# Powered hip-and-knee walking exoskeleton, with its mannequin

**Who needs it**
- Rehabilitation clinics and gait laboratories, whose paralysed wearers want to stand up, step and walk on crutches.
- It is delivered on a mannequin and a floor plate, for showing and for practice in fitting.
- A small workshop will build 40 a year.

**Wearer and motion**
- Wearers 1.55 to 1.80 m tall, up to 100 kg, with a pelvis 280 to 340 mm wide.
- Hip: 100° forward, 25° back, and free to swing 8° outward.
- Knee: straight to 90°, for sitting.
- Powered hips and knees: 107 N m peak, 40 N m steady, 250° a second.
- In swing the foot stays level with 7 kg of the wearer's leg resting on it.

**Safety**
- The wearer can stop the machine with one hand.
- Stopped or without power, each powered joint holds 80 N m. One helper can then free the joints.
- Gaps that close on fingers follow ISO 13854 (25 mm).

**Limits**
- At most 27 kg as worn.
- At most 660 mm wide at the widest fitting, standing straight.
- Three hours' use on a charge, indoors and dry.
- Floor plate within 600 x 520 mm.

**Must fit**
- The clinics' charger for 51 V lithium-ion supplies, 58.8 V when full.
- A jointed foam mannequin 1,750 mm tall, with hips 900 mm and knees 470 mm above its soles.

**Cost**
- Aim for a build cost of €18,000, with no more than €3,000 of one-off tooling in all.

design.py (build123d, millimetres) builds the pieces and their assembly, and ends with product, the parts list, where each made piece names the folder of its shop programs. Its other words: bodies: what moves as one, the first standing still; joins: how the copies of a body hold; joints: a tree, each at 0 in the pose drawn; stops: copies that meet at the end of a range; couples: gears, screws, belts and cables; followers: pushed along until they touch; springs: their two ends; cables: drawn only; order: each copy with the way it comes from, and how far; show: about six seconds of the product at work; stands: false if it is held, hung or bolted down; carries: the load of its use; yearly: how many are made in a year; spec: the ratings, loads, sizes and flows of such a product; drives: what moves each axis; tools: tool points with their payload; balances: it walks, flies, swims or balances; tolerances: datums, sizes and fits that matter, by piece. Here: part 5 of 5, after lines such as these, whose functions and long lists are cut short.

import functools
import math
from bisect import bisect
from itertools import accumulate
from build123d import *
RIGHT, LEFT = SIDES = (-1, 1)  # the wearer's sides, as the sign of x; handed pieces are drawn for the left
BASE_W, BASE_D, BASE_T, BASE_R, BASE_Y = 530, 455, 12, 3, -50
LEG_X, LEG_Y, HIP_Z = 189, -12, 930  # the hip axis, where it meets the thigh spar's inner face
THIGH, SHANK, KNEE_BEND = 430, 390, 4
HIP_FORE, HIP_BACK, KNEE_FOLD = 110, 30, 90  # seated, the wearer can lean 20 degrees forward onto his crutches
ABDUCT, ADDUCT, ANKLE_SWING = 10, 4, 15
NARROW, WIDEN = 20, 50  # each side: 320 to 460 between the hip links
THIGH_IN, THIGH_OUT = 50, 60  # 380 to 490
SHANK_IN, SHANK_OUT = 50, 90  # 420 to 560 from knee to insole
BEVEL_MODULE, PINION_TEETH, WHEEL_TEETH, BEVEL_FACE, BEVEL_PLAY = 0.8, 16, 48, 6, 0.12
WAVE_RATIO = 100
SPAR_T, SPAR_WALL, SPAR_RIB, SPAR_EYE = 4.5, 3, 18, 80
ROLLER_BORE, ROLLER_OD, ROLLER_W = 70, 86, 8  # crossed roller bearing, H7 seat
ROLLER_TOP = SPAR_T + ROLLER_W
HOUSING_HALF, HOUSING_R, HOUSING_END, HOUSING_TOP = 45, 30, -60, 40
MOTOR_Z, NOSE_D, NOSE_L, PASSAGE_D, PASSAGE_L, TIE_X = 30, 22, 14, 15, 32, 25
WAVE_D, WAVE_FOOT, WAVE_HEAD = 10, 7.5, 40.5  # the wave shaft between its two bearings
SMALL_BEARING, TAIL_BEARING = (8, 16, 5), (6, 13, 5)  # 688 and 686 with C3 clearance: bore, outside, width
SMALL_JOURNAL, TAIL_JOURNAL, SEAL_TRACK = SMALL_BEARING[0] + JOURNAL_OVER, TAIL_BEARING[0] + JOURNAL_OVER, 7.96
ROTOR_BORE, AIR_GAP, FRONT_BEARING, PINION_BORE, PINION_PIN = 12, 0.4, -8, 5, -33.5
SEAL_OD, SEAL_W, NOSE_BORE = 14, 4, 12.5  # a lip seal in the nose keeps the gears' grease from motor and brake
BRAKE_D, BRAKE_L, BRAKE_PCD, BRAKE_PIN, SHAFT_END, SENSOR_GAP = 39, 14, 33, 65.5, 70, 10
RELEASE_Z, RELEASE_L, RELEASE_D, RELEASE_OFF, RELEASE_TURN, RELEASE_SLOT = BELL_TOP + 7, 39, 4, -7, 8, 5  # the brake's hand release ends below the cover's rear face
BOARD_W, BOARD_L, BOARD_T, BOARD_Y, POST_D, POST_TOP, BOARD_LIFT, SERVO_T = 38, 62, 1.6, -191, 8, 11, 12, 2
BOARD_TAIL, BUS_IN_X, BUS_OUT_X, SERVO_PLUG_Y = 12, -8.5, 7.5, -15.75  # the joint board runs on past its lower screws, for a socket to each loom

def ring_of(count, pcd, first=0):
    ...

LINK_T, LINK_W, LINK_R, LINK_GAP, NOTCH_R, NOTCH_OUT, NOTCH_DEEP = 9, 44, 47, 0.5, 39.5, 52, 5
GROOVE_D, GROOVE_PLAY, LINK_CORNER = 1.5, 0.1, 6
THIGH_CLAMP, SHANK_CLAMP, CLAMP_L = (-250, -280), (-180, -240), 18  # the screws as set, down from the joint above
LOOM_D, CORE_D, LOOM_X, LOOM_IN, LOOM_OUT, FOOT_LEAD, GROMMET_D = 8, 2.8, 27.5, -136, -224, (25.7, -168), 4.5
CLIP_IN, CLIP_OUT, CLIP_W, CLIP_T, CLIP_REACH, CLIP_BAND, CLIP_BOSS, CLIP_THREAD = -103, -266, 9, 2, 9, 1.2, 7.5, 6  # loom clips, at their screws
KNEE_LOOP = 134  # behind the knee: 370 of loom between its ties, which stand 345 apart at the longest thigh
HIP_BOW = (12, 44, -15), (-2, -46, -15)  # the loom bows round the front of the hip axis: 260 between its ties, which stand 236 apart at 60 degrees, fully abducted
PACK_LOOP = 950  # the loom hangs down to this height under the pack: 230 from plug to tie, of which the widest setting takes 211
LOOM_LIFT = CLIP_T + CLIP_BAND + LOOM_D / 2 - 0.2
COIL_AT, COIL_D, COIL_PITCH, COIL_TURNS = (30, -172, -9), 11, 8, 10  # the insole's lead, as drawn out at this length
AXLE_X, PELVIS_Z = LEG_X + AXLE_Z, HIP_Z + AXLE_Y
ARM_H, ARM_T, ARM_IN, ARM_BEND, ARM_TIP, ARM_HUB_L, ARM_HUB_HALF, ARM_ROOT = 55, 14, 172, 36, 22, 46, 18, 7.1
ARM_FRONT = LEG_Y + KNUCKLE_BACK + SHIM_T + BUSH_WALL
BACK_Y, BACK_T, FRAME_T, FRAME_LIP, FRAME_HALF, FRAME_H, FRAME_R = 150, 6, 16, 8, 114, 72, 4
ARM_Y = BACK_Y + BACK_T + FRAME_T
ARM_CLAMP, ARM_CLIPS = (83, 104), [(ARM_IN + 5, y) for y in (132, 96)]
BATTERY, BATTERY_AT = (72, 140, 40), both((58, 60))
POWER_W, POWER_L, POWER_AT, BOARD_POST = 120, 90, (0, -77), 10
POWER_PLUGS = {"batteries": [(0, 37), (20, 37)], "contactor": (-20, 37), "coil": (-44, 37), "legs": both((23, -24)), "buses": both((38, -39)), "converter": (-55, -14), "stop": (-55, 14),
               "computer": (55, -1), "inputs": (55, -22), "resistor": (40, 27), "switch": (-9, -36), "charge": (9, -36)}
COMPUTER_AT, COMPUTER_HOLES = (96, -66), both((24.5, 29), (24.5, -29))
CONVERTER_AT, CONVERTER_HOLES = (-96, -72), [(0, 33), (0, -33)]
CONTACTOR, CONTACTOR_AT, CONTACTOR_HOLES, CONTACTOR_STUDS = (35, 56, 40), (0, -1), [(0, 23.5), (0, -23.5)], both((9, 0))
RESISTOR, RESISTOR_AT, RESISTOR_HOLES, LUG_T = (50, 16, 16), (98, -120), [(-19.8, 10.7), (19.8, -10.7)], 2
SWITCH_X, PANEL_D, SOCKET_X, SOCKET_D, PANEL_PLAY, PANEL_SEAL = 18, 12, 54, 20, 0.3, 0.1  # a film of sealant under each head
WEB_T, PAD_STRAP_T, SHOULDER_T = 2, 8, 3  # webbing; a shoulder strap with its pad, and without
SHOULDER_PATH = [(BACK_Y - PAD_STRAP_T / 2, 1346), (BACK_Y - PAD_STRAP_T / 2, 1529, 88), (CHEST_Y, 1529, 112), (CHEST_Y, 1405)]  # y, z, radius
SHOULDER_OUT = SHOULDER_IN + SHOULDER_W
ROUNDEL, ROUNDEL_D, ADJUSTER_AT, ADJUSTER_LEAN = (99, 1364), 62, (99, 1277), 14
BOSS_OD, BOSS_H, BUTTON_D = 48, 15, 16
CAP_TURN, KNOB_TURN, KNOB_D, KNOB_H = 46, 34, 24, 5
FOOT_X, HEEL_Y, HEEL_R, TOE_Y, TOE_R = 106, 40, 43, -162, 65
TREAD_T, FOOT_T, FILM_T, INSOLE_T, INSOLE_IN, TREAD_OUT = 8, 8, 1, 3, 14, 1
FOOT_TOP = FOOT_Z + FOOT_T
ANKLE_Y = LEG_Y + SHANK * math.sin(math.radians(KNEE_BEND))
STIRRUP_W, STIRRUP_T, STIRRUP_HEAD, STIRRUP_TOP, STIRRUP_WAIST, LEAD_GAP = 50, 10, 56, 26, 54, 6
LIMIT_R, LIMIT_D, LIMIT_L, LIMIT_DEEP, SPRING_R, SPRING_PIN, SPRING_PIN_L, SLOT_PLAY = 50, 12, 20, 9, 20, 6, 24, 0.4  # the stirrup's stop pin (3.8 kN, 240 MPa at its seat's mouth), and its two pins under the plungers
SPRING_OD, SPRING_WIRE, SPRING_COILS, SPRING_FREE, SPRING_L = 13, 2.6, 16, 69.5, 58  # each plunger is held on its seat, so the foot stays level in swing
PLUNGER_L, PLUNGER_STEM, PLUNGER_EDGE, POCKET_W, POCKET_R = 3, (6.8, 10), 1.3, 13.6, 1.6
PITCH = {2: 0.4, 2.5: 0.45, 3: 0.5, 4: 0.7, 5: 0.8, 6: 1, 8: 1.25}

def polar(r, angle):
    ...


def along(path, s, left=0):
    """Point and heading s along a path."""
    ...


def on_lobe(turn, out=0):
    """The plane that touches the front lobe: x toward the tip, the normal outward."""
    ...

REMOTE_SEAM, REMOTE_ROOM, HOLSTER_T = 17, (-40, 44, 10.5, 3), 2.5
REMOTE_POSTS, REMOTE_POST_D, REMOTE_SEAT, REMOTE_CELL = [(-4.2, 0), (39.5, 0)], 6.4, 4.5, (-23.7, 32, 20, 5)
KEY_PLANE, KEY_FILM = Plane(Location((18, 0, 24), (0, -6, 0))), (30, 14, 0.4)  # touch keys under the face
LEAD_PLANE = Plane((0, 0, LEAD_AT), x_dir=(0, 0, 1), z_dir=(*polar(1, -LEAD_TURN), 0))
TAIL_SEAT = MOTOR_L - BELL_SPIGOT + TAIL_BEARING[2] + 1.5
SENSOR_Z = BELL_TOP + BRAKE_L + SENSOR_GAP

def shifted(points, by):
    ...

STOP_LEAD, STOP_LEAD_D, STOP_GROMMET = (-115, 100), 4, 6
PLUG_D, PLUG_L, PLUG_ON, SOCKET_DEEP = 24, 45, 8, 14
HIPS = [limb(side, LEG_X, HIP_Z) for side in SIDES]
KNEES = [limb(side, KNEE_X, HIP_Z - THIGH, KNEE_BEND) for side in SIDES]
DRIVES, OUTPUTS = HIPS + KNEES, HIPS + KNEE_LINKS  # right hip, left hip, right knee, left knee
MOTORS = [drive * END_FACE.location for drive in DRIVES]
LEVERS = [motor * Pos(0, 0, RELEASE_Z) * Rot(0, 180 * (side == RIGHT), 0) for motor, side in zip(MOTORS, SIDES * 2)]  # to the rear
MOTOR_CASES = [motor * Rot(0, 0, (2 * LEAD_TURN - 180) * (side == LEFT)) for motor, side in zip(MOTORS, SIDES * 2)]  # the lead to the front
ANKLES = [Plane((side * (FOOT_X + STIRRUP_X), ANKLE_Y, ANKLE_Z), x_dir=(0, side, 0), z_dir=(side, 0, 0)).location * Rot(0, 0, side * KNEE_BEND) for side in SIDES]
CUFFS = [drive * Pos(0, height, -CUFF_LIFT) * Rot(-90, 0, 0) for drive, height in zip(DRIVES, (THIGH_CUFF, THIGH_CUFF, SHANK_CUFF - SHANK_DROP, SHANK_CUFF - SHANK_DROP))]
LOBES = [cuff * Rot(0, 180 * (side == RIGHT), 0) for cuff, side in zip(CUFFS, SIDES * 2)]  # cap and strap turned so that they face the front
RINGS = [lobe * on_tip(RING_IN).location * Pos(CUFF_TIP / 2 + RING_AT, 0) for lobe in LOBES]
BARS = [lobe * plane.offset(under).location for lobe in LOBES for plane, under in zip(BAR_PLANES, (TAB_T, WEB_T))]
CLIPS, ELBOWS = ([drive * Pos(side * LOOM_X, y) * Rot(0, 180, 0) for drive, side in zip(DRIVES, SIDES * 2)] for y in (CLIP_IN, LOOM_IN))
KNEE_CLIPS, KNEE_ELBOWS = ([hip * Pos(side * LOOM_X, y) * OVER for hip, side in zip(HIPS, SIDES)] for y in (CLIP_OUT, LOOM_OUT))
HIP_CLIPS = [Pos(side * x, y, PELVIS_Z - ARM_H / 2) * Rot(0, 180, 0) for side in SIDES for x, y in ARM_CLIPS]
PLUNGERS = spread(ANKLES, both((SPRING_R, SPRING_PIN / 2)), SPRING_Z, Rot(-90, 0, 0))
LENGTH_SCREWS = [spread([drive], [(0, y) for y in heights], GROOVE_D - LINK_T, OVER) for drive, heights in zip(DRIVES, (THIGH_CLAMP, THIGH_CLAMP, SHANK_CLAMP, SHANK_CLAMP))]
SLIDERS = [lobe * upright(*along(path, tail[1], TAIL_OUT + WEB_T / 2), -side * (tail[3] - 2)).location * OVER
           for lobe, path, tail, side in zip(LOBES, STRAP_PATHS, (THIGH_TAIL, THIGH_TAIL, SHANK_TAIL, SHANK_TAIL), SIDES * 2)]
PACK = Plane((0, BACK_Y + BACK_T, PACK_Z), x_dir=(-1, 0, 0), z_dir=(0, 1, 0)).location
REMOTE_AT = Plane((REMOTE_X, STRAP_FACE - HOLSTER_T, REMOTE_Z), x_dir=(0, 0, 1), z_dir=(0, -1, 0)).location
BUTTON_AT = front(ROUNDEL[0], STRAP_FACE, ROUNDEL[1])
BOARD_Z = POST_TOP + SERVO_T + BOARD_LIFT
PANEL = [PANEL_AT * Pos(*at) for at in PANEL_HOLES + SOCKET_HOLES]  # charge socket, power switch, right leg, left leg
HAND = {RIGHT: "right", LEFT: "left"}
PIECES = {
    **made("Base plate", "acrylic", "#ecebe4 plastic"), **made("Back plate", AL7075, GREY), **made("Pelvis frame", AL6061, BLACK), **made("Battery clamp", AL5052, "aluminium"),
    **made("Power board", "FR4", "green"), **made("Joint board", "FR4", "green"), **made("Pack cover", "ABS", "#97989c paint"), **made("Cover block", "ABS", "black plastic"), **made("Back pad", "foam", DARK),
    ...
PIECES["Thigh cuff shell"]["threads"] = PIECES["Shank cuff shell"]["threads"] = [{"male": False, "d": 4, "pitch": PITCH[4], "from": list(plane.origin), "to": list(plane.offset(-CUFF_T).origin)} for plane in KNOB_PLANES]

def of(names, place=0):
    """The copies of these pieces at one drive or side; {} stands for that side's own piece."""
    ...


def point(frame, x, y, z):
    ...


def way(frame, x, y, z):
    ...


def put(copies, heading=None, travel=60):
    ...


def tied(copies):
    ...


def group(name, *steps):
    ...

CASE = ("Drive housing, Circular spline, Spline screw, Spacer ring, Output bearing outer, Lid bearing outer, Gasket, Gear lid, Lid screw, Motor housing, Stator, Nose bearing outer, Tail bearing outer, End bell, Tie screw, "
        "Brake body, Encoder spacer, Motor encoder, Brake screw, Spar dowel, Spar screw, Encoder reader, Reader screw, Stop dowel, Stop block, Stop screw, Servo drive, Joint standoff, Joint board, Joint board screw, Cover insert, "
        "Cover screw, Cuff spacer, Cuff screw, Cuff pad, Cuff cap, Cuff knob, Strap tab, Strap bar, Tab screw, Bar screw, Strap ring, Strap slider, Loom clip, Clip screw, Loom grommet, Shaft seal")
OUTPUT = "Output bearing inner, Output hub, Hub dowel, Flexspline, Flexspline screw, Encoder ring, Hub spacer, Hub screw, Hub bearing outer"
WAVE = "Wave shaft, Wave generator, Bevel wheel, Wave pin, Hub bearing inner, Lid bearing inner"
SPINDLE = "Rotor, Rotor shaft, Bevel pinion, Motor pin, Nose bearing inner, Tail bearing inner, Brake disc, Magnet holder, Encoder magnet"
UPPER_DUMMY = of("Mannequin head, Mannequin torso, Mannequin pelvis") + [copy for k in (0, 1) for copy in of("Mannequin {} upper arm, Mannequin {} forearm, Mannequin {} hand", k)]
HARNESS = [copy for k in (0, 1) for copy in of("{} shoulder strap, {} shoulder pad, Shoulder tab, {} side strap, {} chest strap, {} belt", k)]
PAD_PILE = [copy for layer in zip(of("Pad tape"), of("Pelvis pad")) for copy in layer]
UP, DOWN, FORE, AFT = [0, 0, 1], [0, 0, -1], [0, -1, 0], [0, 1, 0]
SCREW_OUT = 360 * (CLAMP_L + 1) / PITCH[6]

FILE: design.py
bodies = {"pelvis": UPPER_DUMMY + HARNESS + of(
    "Back plate, Pelvis frame, Frame screw, Battery, Battery clamp, Battery screw, Pack standoff, Power board, Computer, Converter, Pack board screw, Pack cover, Cover block, Pack insert, Pack screw, Charge socket, Power switch, "
    "Back pad, Adjuster, Chest buckle socket, Chest buckle plug, Belt buckle socket, Belt buckle plug, Holster, Holster magnet, Leg socket, Leg plug, Button boss, Stop switch, Stop button, Button nut, Panel nut, Pack grommet, "
    "Socket panel, Socket nut, Contactor, Dump resistor, Lug screw, Pad tape, Pelvis pad, Belt anchor, Side anchor, Shoulder anchor, Anchor screw, Arm washer, Arm screw") + of("Arm washer, Arm screw", 1),
    "plate": of("Base plate"), "remote": of("Remote case, Remote face, Remote board, Remote cell, Remote screw, Remote magnet, Key film")}
joints = [{"name": "off the plate", "type": "slide", "on": "pelvis", "moves": "plate", "at": [0, LEG_Y, BASE_T], "axis": DOWN, "range": [0, 200], "loose": True},  # the plate stays and the wearer steps off it
          {"name": "remote out", "type": "slide", "on": "pelvis", "moves": "remote", "at": point(REMOTE_AT, -20, 0, 10), "axis": UP, "range": [0, 70], "loose": True}]
joins, stops, couples, drives, followers, springs, cables, order = [], [], [], [], [], [], [], [put(of("Base plate"))]


def join(how, names, onto, place=0, there=None):
    joins.extend([copy, of(onto, place if there is None else there)[0], how] for copy in of(names, place))


def cable(d, *through, finish="black rubber"):
    """through: body, frame, point and direction in that frame."""
    cables.append({"d": d, "finish": finish, "through": [[on, point(frame, *at), way(frame, *heading)] for on, frame, at, heading in through]})


def plug(at, heading):
    """A cable's end on a plug of the power board."""
    return "pelvis", PACK, (POWER_AT[0] + at[0], POWER_AT[1] + at[1], BOARD_POST + BOARD_T + 12), heading


for n, (drive, motor) in enumerate(zip(DRIVES, MOTORS)):
    k, knee = n % 2, n > 1
    side, hand = SIDES[k], HAND[SIDES[k]]
    name, case, part = f"{hand} {('hip', 'knee')[knee]}", f"{hand} {('thigh', 'shank')[knee]}", ("Thigh", "Shank")[knee]
    out, inward, down, up, across = way(drive, 0, 0, 1), way(drive, 0, 0, -1), way(drive, 0, -1, 0), way(drive, 0, 1, 0), way(drive, 1, 0, 0)
    axis, shell = [1 if knee else -1, 0, 0], f"{{}} {part.lower()} cover"
    bodies[case] = of(CASE, n) + of(f"{part} spar, {part} cuff shell, {shell}, {part} sleeve, {part} strap, {part} hook tape, {{}} {part.lower()} tail, Mannequin {{}} {part.lower()}", k)
    bodies[case] += of("Spar grommet" if knee else "Knee loom grommet, Knee loom clip, Knee clip screw", k)
    bodies[f"{name} wave"], bodies[f"{name} motor"], bodies[f"{name} release"] = of(WAVE, n), of(SPINDLE, n), of("Brake lever", n)
    joints += [{"name": name, "type": "hinge", "on": f"{hand} {('knuckle', 'knee link')[knee]}", "moves": case, "at": point(drive, 0, 0, ROLLER_TOP - ROLLER_W / 2), "axis": axis,
                "range": [-KNEE_BEND, KNEE_FOLD - KNEE_BEND] if knee else [-HIP_BACK, HIP_FORE]},
               {"name": f"{name} wave", "type": "hinge", "on": case, "moves": f"{name} wave", "at": point(drive, 0, 0, WAVE_HEAD + 2), "axis": axis},
               {"name": f"{name} motor", "type": "hinge", "on": case, "moves": f"{name} motor", "at": point(motor, 0, 0, FRONT_BEARING + 2), "axis": down},
               {"name": f"{name} release", "type": "hinge", "on": case, "moves": f"{name} release", "at": point(LEVERS[n], 0, 0, 0), "axis": [-1, 0, 0], "range": [0, RELEASE_TURN],
                "holds_by": of("Brake lever, Brake body", n)}]
    for i, (screw, seat) in enumerate(zip(of(f"{part} clamp screw", k), LENGTH_SCREWS[n]), 1):
        bodies[f"{case} screw {i}"] = [screw]
        joints.append({"name": f"{case} screw {i}", "type": "screw", "on": case, "moves": f"{case} screw {i}", "at": point(seat, 0, 0, -LINK_T), "axis": inward, "pitch": PITCH[6], "range": [0, SCREW_OUT], "comes_out": True})
    couples += [{"follows": f"{name} wave", "drive": name, "ratio": WAVE_RATIO, "between": of("Wave generator, Flexspline", n), "unit": True},
                {"follows": f"{name} motor", "drive": f"{name} wave", "ratio": -side * axis[0] * WHEEL_TEETH / PINION_TEETH, "between": of("Bevel pinion, Bevel wheel", n)}]
    # 0.22 and 0.51 N m at the motor, 300 to 1 at 70 per cent; 14400 rpm
    drives.append({"joint": name, "by": of("Stator, Rotor", n), "rated": 46, "peak": 107, "speed": 288, "brake": True})
    for how, names, onto in (("glue", "Stator", "Motor housing"), ("glue", "Rotor, Magnet holder, Encoder magnet", "Rotor shaft"), ("press", "Nose bearing inner, Tail bearing inner, Motor pin", "Rotor shaft"),
                             ("press", "Nose bearing outer, Shaft seal", "Motor housing"), ("press", "Tail bearing outer", "End bell"), ("press", "Hub dowel", "Output hub"),
                             ("press", "Hub bearing inner, Lid bearing inner, Wave pin", "Wave shaft"), ("press", "Spar dowel", "Drive housing"),
                             ("tie", "Strap tab", "Strap ring"), ("glue", "Encoder ring", "Output hub")):
        join(how, names, onto, n)
    inserts = of("Cover insert", n)
    joins += [[insert, of(f"{part} sleeve" if i > 3 else shell, k)[0], "press"] for i, insert in enumerate(inserts)]  # knurled inserts are melted in, here and in shoe and pack
    join("press", "Stop dowel", f"{part} spar", n, k)
    join("glue", "Cuff pad", f"{part} cuff shell", n, k)
    join("tie", f"{part} strap", "Strap ring", k, n)
    join("snap", "Loom grommet" if knee else "Loom grommet, Knee loom grommet", f"{part} spar", n, k)
    join("sew", f"{{}} {part.lower()} tail, {part} hook tape", f"{part} strap", k)
    join("sew", "Strap slider", f"{{}} {part.lower()} tail", n)  # threaded on
    bars, bar_screws = of("Strap bar", n), of("Tab screw, Bar screw", n)
    pins, wave_pins = of("Motor pin", n), of("Wave pin", n)
    order += [
        group(f"{name} rotor", put(of("Rotor shaft", n)), put(of("Rotor", n), down), put(of("Tail bearing inner, Tail bearing outer", n), down, 40)),
        group(f"{name} motor", put(of("Motor housing", n)), put(of("Nose bearing inner, Nose bearing outer", n), down), put(of("Stator", n), down, 45), put([f"@{name} rotor"], down, 100), put(of("End bell", n), down, 40),
              put(of("Brake body, Brake disc, Brake lever", n), down, 30), put(pins[1:], across, 30), put(of("Magnet holder", n), down, 10), put(of("Encoder magnet", n), down, 10), put(of("Encoder spacer", n), down, 20),
              put(of("Motor encoder", n), down, 15), put(of("Brake screw", n), down, 35), put(of("Shaft seal", n), up, 40), put(of("Bevel pinion", n), up, 25), put(pins[:1], across, 30)),
        group(f"{name} wave", put(of("Wave shaft", n)), put(of("Wave generator", n), inward, 30), put(wave_pins[:1], across, 45), put(of("Bevel wheel", n), out, 25), put(wave_pins[1:], across, 45),
              put(of("Hub bearing inner, Hub bearing outer", n), inward, 15), put(of("Lid bearing inner, Lid bearing outer", n), out, 15)),
        group(f"{name} hub", put(of("Output hub", n)), put(of("Hub dowel", n), inward, 15), put(of("Output bearing inner, Output bearing outer", n), inward, 25), put(of("Flexspline", n), out, 20),
              put(of("Flexspline screw", n), out, 30)),
        group(f"{name} cover", put(of(shell, k)), put(inserts[:4], inward, 10)),
        group(f"{name} sleeve", put(of(f"{part} sleeve", k)), put(inserts[4:], inward, 10)),
        # The flexspline goes into the circular spline while it is round; the wave generator follows through the open chamber.
        group(case, put(of("Drive housing", n)), put(of("Circular spline", n), inward, 25), put(of("Spline screw", n), inward, 30), put(of("Spacer ring", n), inward, 20), put([f"@{name} hub"], inward, 30),
              put(of("Spar dowel", n), inward, 20), put(of(f"{part} spar", k), inward, 30), put(of("Spar screw", n), inward, 20), put([f"@{name} wave"], out, 50), put(of("Gasket", n), out, 15), put(of("Gear lid", n), out, 15),
              put(of("Lid screw", n), out, 15), put([f"@{name} motor"], down, 55), put(of("Tie screw", n), down, 95), put(of("Encoder ring", n), inward, 15), put(of("Encoder reader", n), inward, 15),
              put(of("Hub spacer", n), inward, 15), put(of("Reader screw", n), inward, 15), put(of("Stop dowel", n), inward, 15), put(of("Stop block", n), inward, 15), put(of("Stop screw", n), inward, 25),
              put(of("Loom grommet", n) + of("Spar grommet" if knee else "Knee loom grommet", k), inward, 10),
              put(of("Servo drive", n), out), put(of("Joint standoff", n), out), put(of("Joint board", n), out, 40), put(of("Joint board screw", n), out, 40), put([f"@{name} cover"], out), put([f"@{name} sleeve"], out),
              put(of("Loom clip", n) + ([] if knee else of("Knee loom clip", k)), inward, 15), put(of("Clip screw", n) + ([] if knee else of("Knee clip screw", k)), inward, 15),
              put(of("Cover screw", n), inward, 20), put(of("{} knee link" if knee else "{} hip link", k), inward, 20), put(of("Hub screw", n), inward, 20), *([put(of("Knee boss", k), inward, 10)] if knee else [])),
        group(f"{name} cuff", put(of(f"{part} cuff shell", k)), put(of("Cuff pad", n), inward, 60), put(of("Strap ring", n), way(RINGS[n], 0, 0, 1), 10), put(of("Strap tab", n), way(BARS[2 * n], 0, 0, 1), 15),
              *tied(of(f"{part} strap, {part} hook tape", k)),
              *(put(some, way(BARS[2 * n + i], 0, 0, 1), 15) for i in (0, 1) for some in (bars[i:i + 1], bar_screws[2 * i:2 * i + 2])),
              put(of("Cuff cap", n), way(BARS[2 * n], 0, 0, 1), 40), put(of("Cuff knob", n), way(LOBES[n] * on_lobe(KNOB_TURN).location, 0, 0, 1), 30))]
    servo_top, board_top = BOARD_Y + 28, BOARD_Z + BOARD_T + 2
    lead = MOTOR_CASES[n] * LEAD_PLANE.location
    cable(5, (case, lead, (0, 0, 16), (0, 0, 1)), (case, lead, (0, 0, 20), (0.2, 0, 1)), (case, drive, (-side * 26, -112, 14), (0, -1, -0.2)), (case, drive, (-side * 20, -142, 14.5), (side * 0.5, -1, 0.1)),
          (case, drive, (-side * 5, servo_top, 17), (0, -1, 0)), finish="red plastic")
    cable(2, (case, drive, (-side * BRAKE_D / 2, -119, MOTOR_Z), (-side, -0.6, 0)), (case, drive, (-side * 23, -134, MOTOR_Z), (side * 0.1, -1, 0)), (case, drive, (-6.4, servo_top + 2, board_top), (0, -1, 0)), finish="blue plastic")
    cable(2.5, (case, motor, (0, -8.5, SENSOR_Z + BOARD_T + 4.5), (0, 0, 1)), (case, drive, (-3, servo_top, 17), (0, -1, 0)), finish="grey plastic")
    cable(2, (case, drive, (0, -49, 4), (0, -1, 2)), (case, drive, (0, HOUSING_END - 1, 6), (0, -1, 0)), (case, drive, (side * 11, -78, 7), (side * 0.6, -1, 0)), (case, drive, (side * 15, -100, 8), (0, -1, 0)),
          (case, drive, (side * 10, -138, 10), (-side * 0.3, -1, 0.4)), (case, drive, (4, servo_top + 2, board_top), (0.3, -1, 0)), finish="grey plastic")
    cable(1.5, (case, drive, (BOARD_W / 2 - 1, BOARD_Y + SERVO_PLUG_Y, board_top), (1, 0, 0)), (case, drive, (23, BOARD_Y - 22, 26), (0, -1, -0.5)), (case, drive, (16, BOARD_Y - 35, 19), (-1, -0.4, -0.2)),
          (case, drive, (5, BOARD_Y - 35, 17), (-1, 0.3, 0)), (case, drive, (0, BOARD_Y - 28, 17), (0, 1, 0)), finish="grey plastic")

order += [
    group("pack cover", put(of("Pack cover")), put(of("Cover block"), FORE, 20), put(of("Pack insert"), FORE, 10)),
    group("panel", put(of("Socket panel")), put(of("Charge socket, Power switch, Leg socket"), DOWN, 30), put(of("Panel nut, Socket nut"), UP, 25)),
    group("pack", put(of("Back plate")), put(of("Pack grommet"), FORE, 10), put(of("Pelvis frame"), AFT), put(of("Frame screw"), FORE, 25), put(of("Battery"), AFT), put(of("Battery clamp"), AFT), put(of("Battery screw"), AFT),
          put(of("Pack standoff"), AFT), put(of("Power board, Computer, Converter, Contactor, Dump resistor"), AFT), put(of("Pack board screw"), AFT), put(["@panel"], AFT), put(of("Lug screw"), AFT),
          put(["@pack cover"], AFT, 80), put(of("Pack screw"), FORE, 20), put(of("Back pad"), FORE, 20), *(put([copy], FORE, 20) for copy in PAD_PILE))]
WORLD = Pos()

for k, side in enumerate(SIDES):
    hand, hip, knee, ankle = HAND[side], HIPS[k], KNEES[k], ANKLES[k]
    out, inward, foot_bars = [side, 0, 0], [-side, 0, 0], of("Strap bar", len(CUFFS) + k)
    bodies |= {f"{hand} hip arm": of("Hip arm, {} hip wing, Wing screw, Hip pad, Hip bush, Guard pin, Hip loom clip, Hip clip screw", k),
               f"{hand} knuckle": of("{} hip housing, Axle, Axle pin, Hip cap, Hip shim, End washer, Axle screw, {} hip link, Knuckle screw, " + OUTPUT, k),
               f"{hand} knee link": of("{} knee link, Knee boss", k) + of(OUTPUT, k + 2),
               f"{hand} ankle link": of("Ankle link, Ankle bush, Ankle spring, Ankle lid, Ankle lid screw", k),
               f"{hand} foot": of("{} foot plate, {} stirrup, Stirrup screw, Ankle pin, Ankle cap, Ankle screw, Plunger pin, Ankle stop pin, Ankle pad, Tread, Sensor film, Insole, {} heel cup, {} instep band, {} instep hoop, "
                                  "{} instep tongue, Instep hook tape, Instep screw, Toe, Sole rim, Shoe insert, Shoe screw, Mannequin foot", k) + foot_bars}
    joints += [{"name": f"{hand} hip width", "type": "slide", "on": "pelvis", "moves": f"{hand} hip arm", "at": [side * ARM_CLAMP[0], ARM_Y, PELVIS_Z], "axis": out, "range": [-NARROW, WIDEN],
                "holds_by": of("Hip arm", k) + of("Pelvis frame")},
               {"name": f"{hand} hip abduction", "type": "hinge", "on": f"{hand} hip arm", "moves": f"{hand} knuckle", "at": [side * AXLE_X, ARM_FRONT + ARM_HUB_L / 2, PELVIS_Z], "axis": [0, -side, 0],
                "range": [-ADDUCT, ABDUCT], "holds_by": "load"},
               {"name": f"{hand} thigh length", "type": "slide", "on": f"{hand} thigh", "moves": f"{hand} knee link", "at": point(hip, 0, THIGH_CLAMP[0], GROOVE_D), "axis": DOWN, "range": [-THIGH_IN, THIGH_OUT],
                "holds_by": of("{} knee link, Thigh spar", k), "after": {f"{hand} thigh screw {i}": SCREW_OUT for i in (1, 2)}, "comes_out": True},
               {"name": f"{hand} shank length", "type": "slide", "on": f"{hand} shank", "moves": f"{hand} ankle link", "at": point(knee, 0, SHANK_CLAMP[0], GROOVE_D), "axis": way(knee, 0, -1, 0), "range": [-SHANK_IN, SHANK_OUT],
                "holds_by": of("Ankle link, Shank spar", k), "after": {f"{hand} shank screw {i}": SCREW_OUT for i in (1, 2)}, "comes_out": True},
               {"name": f"{hand} ankle", "type": "hinge", "on": f"{hand} ankle link", "moves": f"{hand} foot", "at": point(ankle, 0, 0, 5), "axis": [-1, 0, 0], "range": [-ANKLE_SWING, ANKLE_SWING], "holds_by": "load"}]
    for joint, ends, pairs in (("hip width", (-NARROW, WIDEN), [[screw, *of("Hip arm", k)] for screw in of("Arm screw", k)[::-1]]), ("hip abduction", (-ADDUCT, ABDUCT), [of("Guard pin, {} hip housing", k)] * 2),
                               ("thigh length", [-THIGH_IN], [of("{} knee link, Thigh spar", k)]), ("shank length", [-SHANK_IN], [of("Ankle link, Shank spar", k)]),
                               ("ankle", (-ANKLE_SWING, ANKLE_SWING), [of("Ankle stop pin, Ankle link", k)] * 2)):
        stops += [{"joint": f"{hand} {joint}", "at": at, "between": pair} for at, pair in zip(ends, pairs)]
    for i, (plunger, spring, pin) in enumerate(zip(of("Ankle plunger", k), of("Ankle spring", k), of("Plunger pin", k))):
        name, seat = f"{hand} plunger {i + 1}", PLUNGERS[2 * k + i]
        bodies[name] = [plunger]
        joints.append({"name": name, "type": "slide", "on": f"{hand} ankle link", "moves": name, "at": point(seat, 0, 0, PLUNGER_L / 2), "axis": way(seat, 0, 0, 1), "range": [0, polar(SPRING_R, ANKLE_SWING + 1)[1]]})
        stops.append({"joint": name, "at": 0, "between": [plunger, *of("Ankle link", k)]})
        followers.append({"joint": name, "between": [plunger, pin], "toward": -1})
        springs.append({"copy": spring, "from": [name, point(seat, 0, 0, PLUNGER_L)], "to": [f"{hand} ankle link", point(seat, 0, 0, PLUNGER_L + SPRING_L)]})
        order.append(group(name, put([plunger]), put([spring], way(seat, 0, 0, 1), 15)))
    for how, names, onto in (("press", "Hip bush, Guard pin", "Hip arm"), ("glue", "Hip pad", "{} hip wing"), ("press", "Axle, Axle pin", "{} hip housing"), ("glue", "Hip cap", "{} hip housing"),
                             ("press", "Ankle bush", "Ankle link"), ("glue", "Tread, Sensor film", "{} foot plate"), ("glue", "Insole", "Sensor film"),
                             ("press", "Ankle pin, Plunger pin, Ankle stop pin", "{} stirrup"), ("glue", "Ankle pad", "{} stirrup"), ("glue", "Knee boss", "{} knee link"),
                             ("sew", "{} shoulder strap, {} chest strap", "{} shoulder pad"), ("sew", "Shoulder tab", "{} shoulder strap"), ("sew", "{} instep hoop, Instep hook tape", "{} instep band"),
                             ("glue", "Tread, Sensor film, Sole rim", "Toe"), ("press", "Shoe insert", "{} heel cup"), ("rests", "Mannequin foot", "Insole")):
        join(how, names, onto, k)
    # Each strap runs round the bar of its buckle and of its anchor. Belts and shoulder tabs are captive on theirs, in eyes that are sewn shut.
    joins += [[*of(strap, k), of(bar)[k], "tie"] for strap, bar in (("{} side strap", "Adjuster"), ("{} chest strap", "Chest buckle socket, Chest buckle plug"),
                                                                   ("{} side strap", "Side anchor"), ("{} shoulder strap", "Shoulder anchor"))]
    bushes, shims = of("Hip bush", k), of("Hip shim", k)
    order += [
        group(f"{hand} heel cup", put(of("{} heel cup", k)), put(of("Shoe insert", k), DOWN, 10)),
        group(f"{hand} stirrup", put(of("{} stirrup", k)), put(of("Ankle pin, Plunger pin, Ankle stop pin", k), inward, 35), put(of("Ankle pad", k), inward, 10)),
        group(f"{hand} foot", put(of("{} foot plate", k)), put([f"@{hand} stirrup"], out, 50), put(of("Stirrup screw", k), DOWN, 20), put(of("Sensor film", k), UP, 150), put(of("Insole", k), UP, 150),
              put(of("Toe", k), DOWN, 20), put(of("Tread", k), DOWN, 20), put([f"@{hand} heel cup"], UP, 150), put(of("Shoe screw", k), DOWN, 20),
              *(put([copy], UP, 100) for copy in of("{} instep tongue, Instep hook tape, {} instep band, {} instep hoop", k)), put(foot_bars, UP, 10), put(of("Instep screw", k), UP, 12), put(of("Sole rim", k), UP, 100)),
        group(f"{hand} ankle", put(of("Ankle link", k)), put(of("Ankle bush", k), inward, 15), *(put([f"@{hand} plunger {i}"], out, 20) for i in (1, 2)), put(of("Ankle lid", k), out, 10),
              put(of("Ankle lid screw", k), out, 15), put([f"@{hand} foot"], inward, 30), put(of("Ankle cap", k), out, 10), put(of("Ankle screw", k), out, 20)),
        group(f"{hand} knuckle", put(of("{} hip housing", k)), put(of("Axle", k), AFT), put(of("Axle pin", k), out, 40), put(of("Hip cap", k), out, 10), put(shims[:1], AFT)),
        group(f"{hand} leg", put([f"@{hand} thigh"]), put([f"@{hand} knuckle"], out), put(of("Knuckle screw", k), inward, 25), put([f"@{hand} shank"], way(hip, 0, -1, 0), 150),
              put(of("Thigh clamp screw", k), inward, 25), put([f"@{hand} ankle"], way(knee, 0, -1, 0), 160), put(of("Shank clamp screw", k), inward, 25),
              *(step for n, joint in ((k, "hip"), (k + 2, "knee")) for step in (put(of("Cuff spacer", n), inward, 20), put([f"@{hand} {joint} cuff"], inward, 30), put(of("Cuff screw", n), inward, 30)))),
        group(f"{hand} arm", put(of("Hip arm", k)), put(bushes[:1], FORE, 20), put(bushes[1:], AFT, 20), put(of("Guard pin", k), FORE, 20), put(of("{} hip wing", k), inward, 20), put(of("Wing screw", k), inward, 30),
              put(of("Hip pad", k), inward, 30), put(of("Hip loom clip", k), DOWN, 15), put(of("Hip clip screw", k), DOWN, 15))]
    thigh, shank, foot = (f"{hand} {part}" for part in ("thigh", "shank", "foot"))
    socket, arm, x = PANEL[2 + k], f"{hand} hip arm", side * LOOM_X
    cable(6, plug(POWER_PLUGS["legs"][1 - k], (0, 0, 1)), ("pelvis", socket, (0, -3, -SOCKET_DEEP), (0, 0, 1)), finish="red plastic")
    cable(CORE_D, plug(POWER_PLUGS["buses"][1 - k], (0, 0.3, 1)), ("pelvis", socket, (0, 4, -SOCKET_DEEP), (0, 0, 1)), finish="grey plastic")
    upper, lower = ((side * u, v, w) for u, v, w in HIP_BOW)
    # The hip's loom is clipped under the arm and bows round the front of the joint's axis, well above a seat; the knee's has the slack of the length setting.
    cable(LOOM_D, ("pelvis", socket, (0, 0, PANEL_SEAL + 2 + PLUG_L), (0, 0, 1)), ("pelvis", WORLD, (side * 104, 200, PACK_LOOP), (side, 0, 0)), (arm, WORLD, (side * 164, 182, PACK_LOOP + 22), (side * 0.6, -0.7, 0.45)),
          *((arm, clip, (0, -CLIP_REACH, LOOM_LIFT), (0, -1, 0)) for clip in HIP_CLIPS[2 * k:2 * k + 2]), (f"{hand} knuckle", hip, upper, (-side * 0.75, -1, 0)),
          (thigh, hip, lower, (side * 0.4, -1, 0)), (thigh, hip, (x, CLIP_IN - CLIP_REACH, -LOOM_LIFT), (0, -1, 0)), (thigh, ELBOWS[k], (0, LOOM_LIFT, LOOM_LIFT), (0, -1, 0)))
    cable(LOOM_D, (thigh, KNEE_ELBOWS[k], (0, LOOM_LIFT, LOOM_LIFT), (0, 1, 0)), (thigh, hip, (x, CLIP_OUT + CLIP_REACH, -LOOM_LIFT), (0, -1, 0)), (thigh, hip, (side * 54, CLIP_OUT - 26, -LOOM_LIFT), (side, -0.45, 0)),
          (shank, knee, (side * KNEE_LOOP, 25, -LOOM_LIFT), (0, -1, 0)), (shank, knee, (side * (KNEE_LOOP - 24), -48, -LOOM_LIFT), (-side * 0.9, -1, 0)), (shank, knee, (side * 50, CLIP_IN + 22, -LOOM_LIFT), (-side, -0.4, 0)),
          (shank, knee, (x, CLIP_IN - CLIP_REACH, -LOOM_LIFT), (0, -1, 0)), (shank, ELBOWS[k + 2], (0, LOOM_LIFT, LOOM_LIFT), (0, -1, 0)))
    for colour, (u, v) in zip(("red", "black", "grey"), ring_of(3, CORE_D + 0.6, 30)):  # the looms' cores: two to the servo drive, and each loom's bundle of four to its own socket on the joint board
        end, mouth, level = BOARD_Y - BOARD_L / 2, BOARD_Y - BOARD_L / 2 - BOARD_TAIL + 1, BOARD_Z + BOARD_T + 2

        def through(on, elbow):
            return [(on, elbow, (u, LOOM_LIFT, LOOM_LIFT - v), (0, -1, 0)), (on, elbow, (u, v, 0), (0, 0, -1)), (on, elbow, (u, v, -SPAR_T - 2), (0, 0, -1))]
        for on, frame, elbow in ((thigh, hip, ELBOWS[k]), (shank, knee, ELBOWS[k + 2])):
            inside = ([((side * 12, BOARD_Y + 32, 36), (-side * 0.4, -1, 0)), ((BUS_IN_X + 19, mouth - 2, 35), (0, -1, 0)), ((BUS_IN_X + 9.5, mouth - 12, 32), (-1, 0, -0.3)),
                       ((BUS_IN_X, mouth, level), (0, 1, 0))] if colour == "grey" else
                      [((side * 14 - u, LOOM_IN - 12, 18), (-side * 0.7, -1, 0)), ((side * 5 - u, BOARD_Y + 28, 17), (0, -1, 0))])
            cable(CORE_D, *through(on, elbow), *((on, frame, *spot) for spot in inside), finish=f"{colour} plastic")
        onward = ([((side * 25, mouth - 6, 23), (-side * 0.2, -1, 0.4)), ((BUS_OUT_X + side * 10, mouth - 17, 27), (-side, 0, 0.1)), ((BUS_OUT_X, mouth, level), (0, 1, 0))] if colour == "grey" else
                  [((side * 15, end - 6, 17 + u), (-side, 0, 0)), ((side * 5 + u, BOARD_Y - 28, 17), (0, 1, 0))])
        cable(CORE_D, *through(thigh, KNEE_ELBOWS[k]), *((thigh, hip, *spot) for spot in onward), finish=f"{colour} plastic")
    # The insole's lead is coiled behind the ankle link, so that it follows the length setting.
    lead_x, (coil_x, coil_top, coil_z) = side * FOOT_LEAD[0], COIL_AT
    coil = [(shank, knee, (side * (coil_x - u), coil_top - COIL_PITCH * i / 3, coil_z - v), (side * v, -COIL_PITCH / math.tau, -u)) for i, (u, v) in enumerate(ring_of(3, COIL_D) * COIL_TURNS)]
    cable(2.5, (shank, knee, (side * 16, FOOT_LEAD[1] - 6, BOARD_Z + BOARD_T + 2), (side, 0.3, 0)), (shank, knee, (lead_x, FOOT_LEAD[1], 16), (0, 0, -1)), (shank, knee, (lead_x, FOOT_LEAD[1], 0), (0, 0, -1)),
          *coil, (shank, knee, (side * coil_x, coil_top - COIL_PITCH * (COIL_TURNS + 1), coil_z), (0, -1, -0.3)), (f"{hand} ankle link", knee, (side * 32, -SHANK, -30), (0, -1, -0.2)),
          (foot, WORLD, (side * (FOOT_X + 42), ANKLE_Y + STIRRUP_W / 2 + 3, 60), (-side * 0.2, 0, -1)), (foot, WORLD, (side * (FOOT_X + 29), ANKLE_Y + STIRRUP_W / 2 + 1, FOOT_TOP + 1.5), (-side, 0, -0.2)))

order += [put(["@pack"], UP, 100),
          *(step for k, side in enumerate(SIDES) for step in (
              put([f"@{HAND[side]} arm"], [side, 0, 0], 120), put(of("Arm washer", k), AFT, 20), put(of("Arm screw", k), AFT, 40), put([f"@{HAND[side]} leg"], FORE, 400), put(of("Hip shim", k)[1:], AFT, 20),
              put(of("End washer", k), AFT, 20), put(of("Axle screw", k), AFT, 30))),
          put(of("Leg plug"), DOWN, 12),
          put(of("Adjuster"), FORE, 20), put(of("Belt buckle socket, Belt buckle plug"), FORE, 20), put(of("Chest buckle socket, Chest buckle plug"), FORE, 20),
          put(of("Belt anchor, Side anchor, Shoulder anchor"), FORE, 15), put(of("Anchor screw"), FORE, 15),
          *tied(HARNESS),  # its sewn eyes are slid onto the anchors beforehand, and the limp webbing is threaded through its buckles
          *(put(of("Mannequin foot", k), UP, 200) for k in (0, 1)),  # with band and tongue folded open
          *(put(of(f"Mannequin {{}} {part}", k), FORE, 300) for part in ("shank", "thigh") for k in (0, 1)),
          *(put([copy], FORE, 300) for copy in of("Mannequin pelvis, Mannequin torso")), put(of("Mannequin head"), UP, 60),
          *(put(of(f"Mannequin {{}} {part}", k), [side, 0, 0], 100) for k, side in enumerate(SIDES) for part in ("upper arm", "forearm", "hand")),
          *tied([copy for k in (0, 1) for copy in of("{} shank tail, {} thigh tail", k)]),
          *(put(of("Strap slider", n), way(SLIDERS[n], 0, 0, 1), 10) for n in range(4)),
          group("stop button", put(of("Button boss")), put(of("Stop switch, Stop button"), FORE, 20), put(of("Button nut"), AFT, 20)), put(["@stop button"], FORE, 30), put(of("Holster"), FORE, 30),
          put(of("Holster magnet"), FORE, 20), group("remote face", put(of("Remote face")), put(of("Key film"), AFT, 20)),
          group("remote", put(of("Remote case")), put(of("Remote magnet"), AFT, 10), put(of("Remote board"), FORE, 20), put(of("Remote cell"), FORE, 20), put(["@remote face"], FORE, 20), put(of("Remote screw"), AFT, 15)),
          put(["@remote"], UP, 80)]
joins += [pair for insert, block in zip(of("Pack insert"), of("Cover block")) for pair in ([insert, block, "press"], [block, "Pack cover-1", "glue"])] + [
    ["Back pad-1", "Back plate-1", "glue"], ["Holster-1", "Right shoulder strap-1", "glue"], ["Button boss-1", "Left shoulder strap-1", "glue"], ["Remote board-1", "Remote case-1", "glue"],
    ["Holster magnet-1", "Holster-1", "glue"], ["Remote magnet-1", "Remote case-1", "glue"], ["Key film-1", "Remote face-1", "glue"]]
joins += [[layer, under, "glue"] for layer, under in zip(PAD_PILE, of("Back plate") + PAD_PILE)]

# Supply rails:
#   51.1 V (58.8 full), 70 A peak from two batteries in series, through the contactor, then for each leg through a 30 A fuse and four transistors on the power board.
#     The bus is precharged through 47 ohm before the contacts meet; 80 ms later the transistors raise each leg in 7 ms.
#     Each leg's 40 A plug and loom (2 x 2.5 mm2 and 4 x 0.25 mm2, ETFE) carry 15 A rated and 34 A peak to the hip's servo drive, and half of it on to the knee's.
#     A drive gives its motor 7 A rated and 17 A peak through the red lead (3 x 1 mm2). On at 65 V and off at 64, a chopper puts braking energy through a 5 A fuse into the dump resistor, 620 W.
#   24 V 2.5 A from the converter, behind the power switch: computer and joint boards, with the CAN pair in the same looms, terminated at the knees.
#   24 V 1.4 A through the stop button's first contact: the contactor's coil and the brakes (blue lead; 0.3 A each to open, pulsed down to a third to hold).
#     Its second contact holds the transistors on. Either one cuts the drives; the computer reads both, each leg's supply and the chopper, and its output closes and opens the contactor.
#     With no power, a brake is lifted by its lever.
#   5 V from each joint board: output encoder (grey lead), whose signals are 3.3 V; and at the knee 3.3 V for the insole's sensors. The motor encoder goes to the servo drive, and a short lead links drive and board.
#   3.7 V from its own cell in the cordless remote.
for (x, y), at in zip(BATTERY_AT, POWER_PLUGS["batteries"]):
    cable(8, ("pelvis", PACK, (x * 0.7, y - BATTERY[1] / 2, 32), (0, -1, 0.8)), plug(at, (0, 0, -1)), finish="red plastic")
for x, y in shifted(CONTACTOR_STUDS, CONTACTOR_AT):
    cable(4, ("pelvis", PACK, (x, y - 4, CONTACTOR[2] + 3), (0, -1, 0.2)), ("pelvis", PACK, (x - 6, y - 22, CONTACTOR[2] + 4), (-0.5, -1, -0.3)), plug(shifted([POWER_PLUGS["contactor"]], (0.4 * x, 0))[0], (0, 0, -1)), finish="red plastic")
cable(2.5, ("pelvis", PACK, (-CONTACTOR[0] / 2 + 5, CONTACTOR_AT[1] - 12, 20), (-0.7, -1, 0.4)), plug(POWER_PLUGS["coil"], (0, -0.3, -1)), finish="blue plastic")
for side in SIDES:
    cable(2.5, ("pelvis", PACK, (RESISTOR_AT[0] + side * (RESISTOR[0] / 2 + 6), RESISTOR_AT[1], RESISTOR[2] / 2 + 1), (0, 0.3, 1)), ("pelvis", PACK, (66 + side * 4, -88, 36), (-0.4, 1, 0)),
          plug(shifted([POWER_PLUGS["resistor"]], (side * 2.5, 0))[0], (0, 0.3, -1)), finish="red plastic")
cable(3, ("pelvis", PACK, (CONVERTER_AT[0] + 20, CONVERTER_AT[1], 18), (1, 0, 1)), plug(POWER_PLUGS["converter"], (0.3, -0.3, -1)), finish="red plastic")
for x, to in ((6, "computer"), (-8, "inputs")):
    cable(3, ("pelvis", PACK, (COMPUTER_AT[0] + x, COMPUTER_AT[1] - 29, BOARD_POST + 9), (0, 0, 1)), ("pelvis", PACK, (72, POWER_AT[1] + POWER_PLUGS[to][1] - 4, 31), (-1, 0.2, 0)), plug(POWER_PLUGS[to], (-0.5, 0, -1)), finish="grey plastic")
for place, deep, to in zip(PANEL, (18, 20), ("charge", "switch")):
    cable(2.5, ("pelvis", place, (0, 0, -deep), (0, 0, -1)), plug(POWER_PLUGS[to], (0, 0, -1)), finish="red plastic")
# The stop button's lead is bound into the outer edge of the left shoulder strap, where no load bears on it.
edge = [along(SHOULDER_PATH, s, 2) for s in range(446, 40, -50)]
cable(STOP_LEAD_D, ("pelvis", BUTTON_AT, (0, 0, BOSS_H - 10), (0, 0, -1)), ("pelvis", BUTTON_AT, (0, 0, -PAD_STRAP_T + 1), (0, 0, -1)), ("pelvis", WORLD, (ROUNDEL[0] + 4, -102, 1380), (0.3, 0, 1)),
      *(("pelvis", WORLD, (SHOULDER_OUT + STOP_LEAD_D / 2, y, z), (0, -math.cos(heading), -math.sin(heading))) for y, z, heading in edge), ("pelvis", PACK, (STOP_LEAD[0] + 1, STOP_LEAD[1] + 14, -15), (0, -1, 0)),
      ("pelvis", PACK, (*STOP_LEAD, -BACK_T), (0, 0, 1)), ("pelvis", PACK, (*STOP_LEAD, 2), (0, 0, 1)), ("pelvis", PACK, (STOP_LEAD[0] + 4, STOP_LEAD[1] - 24, 22), (0, -1, 0.1)), ("pelvis", PACK, (-104, -20, 28), (0.2, -1, 0)),
      plug(POWER_PLUGS["stop"], (0.6, -0.2, -1)))
for y, colour in ((6, "red"), (-6, "black")):
    cable(1, ("remote", REMOTE_AT, (REMOTE_CELL[0] + REMOTE_CELL[1] / 2, y, REMOTE_ROOM[3] + 3), (1, 0, 0)), ("remote", REMOTE_AT, (8, y, REMOTE_ROOM[3] + 2), (1, 0, -0.3)), finish=f"{colour} plastic")
cable(1, ("remote", REMOTE_AT * KEY_PLANE.location, (0, 0, -KEY_FILM[2]), (0, 0, -1)), ("remote", REMOTE_AT, (18, 2, REMOTE_ROOM[3] + 4), (0, 0, -1)), finish="grey plastic")


def step(hand):
    """One step in place: the foot lifts level, swings through and comes down again."""
    poses = ((12, 24, 12, 0.3), (34, 62, 12, 0.6), (44, 24, 0, 0.6), (32, 52, 10, 0.5), (12, 24, 12, 0.5), (0, 0, 0, 0.4))
    return [{"move": {f"{hand} hip": hip, f"{hand} knee": knee, f"{hand} ankle": ankle}, "seconds": seconds} for hip, knee, ankle, seconds in poses]


def seat_band(d, z, band, ra):
    return {"at": [0, 0, z], "d": d, "size": band, "ra": ra}


# The journals are drawn at the middle of k5. The hub's seat centres the flexspline in the circular spline.
TOLERANCES = {
    "Rotor shaft": {"features": [seat_band(SMALL_JOURNAL, FRONT_BEARING + SMALL_BEARING[2] / 2, "js5", 0.4), seat_band(TAIL_JOURNAL, TAIL_SEAT - TAIL_BEARING[2] / 2, "js5", 0.4),
                                 seat_band(SEAL_TRACK, SEAL_W / 2 - NOSE_L, "h8", 0.4)]},
    "Wave shaft": {"features": [seat_band(SMALL_JOURNAL, z, "js5", 0.4) for z in (WAVE_FOOT - SMALL_BEARING[2] / 2, WAVE_HEAD + SMALL_BEARING[2] / 2)]},
    "Output hub": {"features": [seat_band(ROLLER_BORE, ROLLER_TOP - ROLLER_W / 2, "h6", 0.8)]},
}

product = {
    "name": "Lower-limb walking exoskeleton on a mannequin",
    "yearly": 40,
    "pieces": PIECES, "bodies": bodies, "joins": joins, "joints": joints, "stops": stops, "couples": couples, "drives": drives, "followers": followers, "springs": springs, "cables": cables, "order": order,
    "balances": True, "stands": False,  # it is worn: its wearer keeps it upright
    "tools": [{"on": f"Insole-{k + 1}", "at": [side * FOOT_X, ANKLE_Y - 50, FOOT_TOP + FILM_T + INSOLE_T], "payload_kg": 7} for k, side in enumerate(SIDES)],  # the 16 kg leg of a 100 kg wearer, as it weighs on the foot in swing
    "carries": [{"on": ["Insole-1", "Insole-2"], "newtons": 1000}],
    "tolerances": TOLERANCES,
    "show": step("right") + step("left"),
    "spec": {"grams": 26400, "volts": 51, "run_hours": 3, "size": [None, None, SHOULDER_PATH[1][1] + PAD_STRAP_T / 2],
             # The drives at their peak, and wearer and machine rolling off one foot against the ankle's stop
             "loads": [{"joint": f"{hand} {joint}", "newton_metres": torque} for hand in HAND.values() for joint, torque in (("hip", 107), ("knee", 107), ("ankle", 190))]},
}
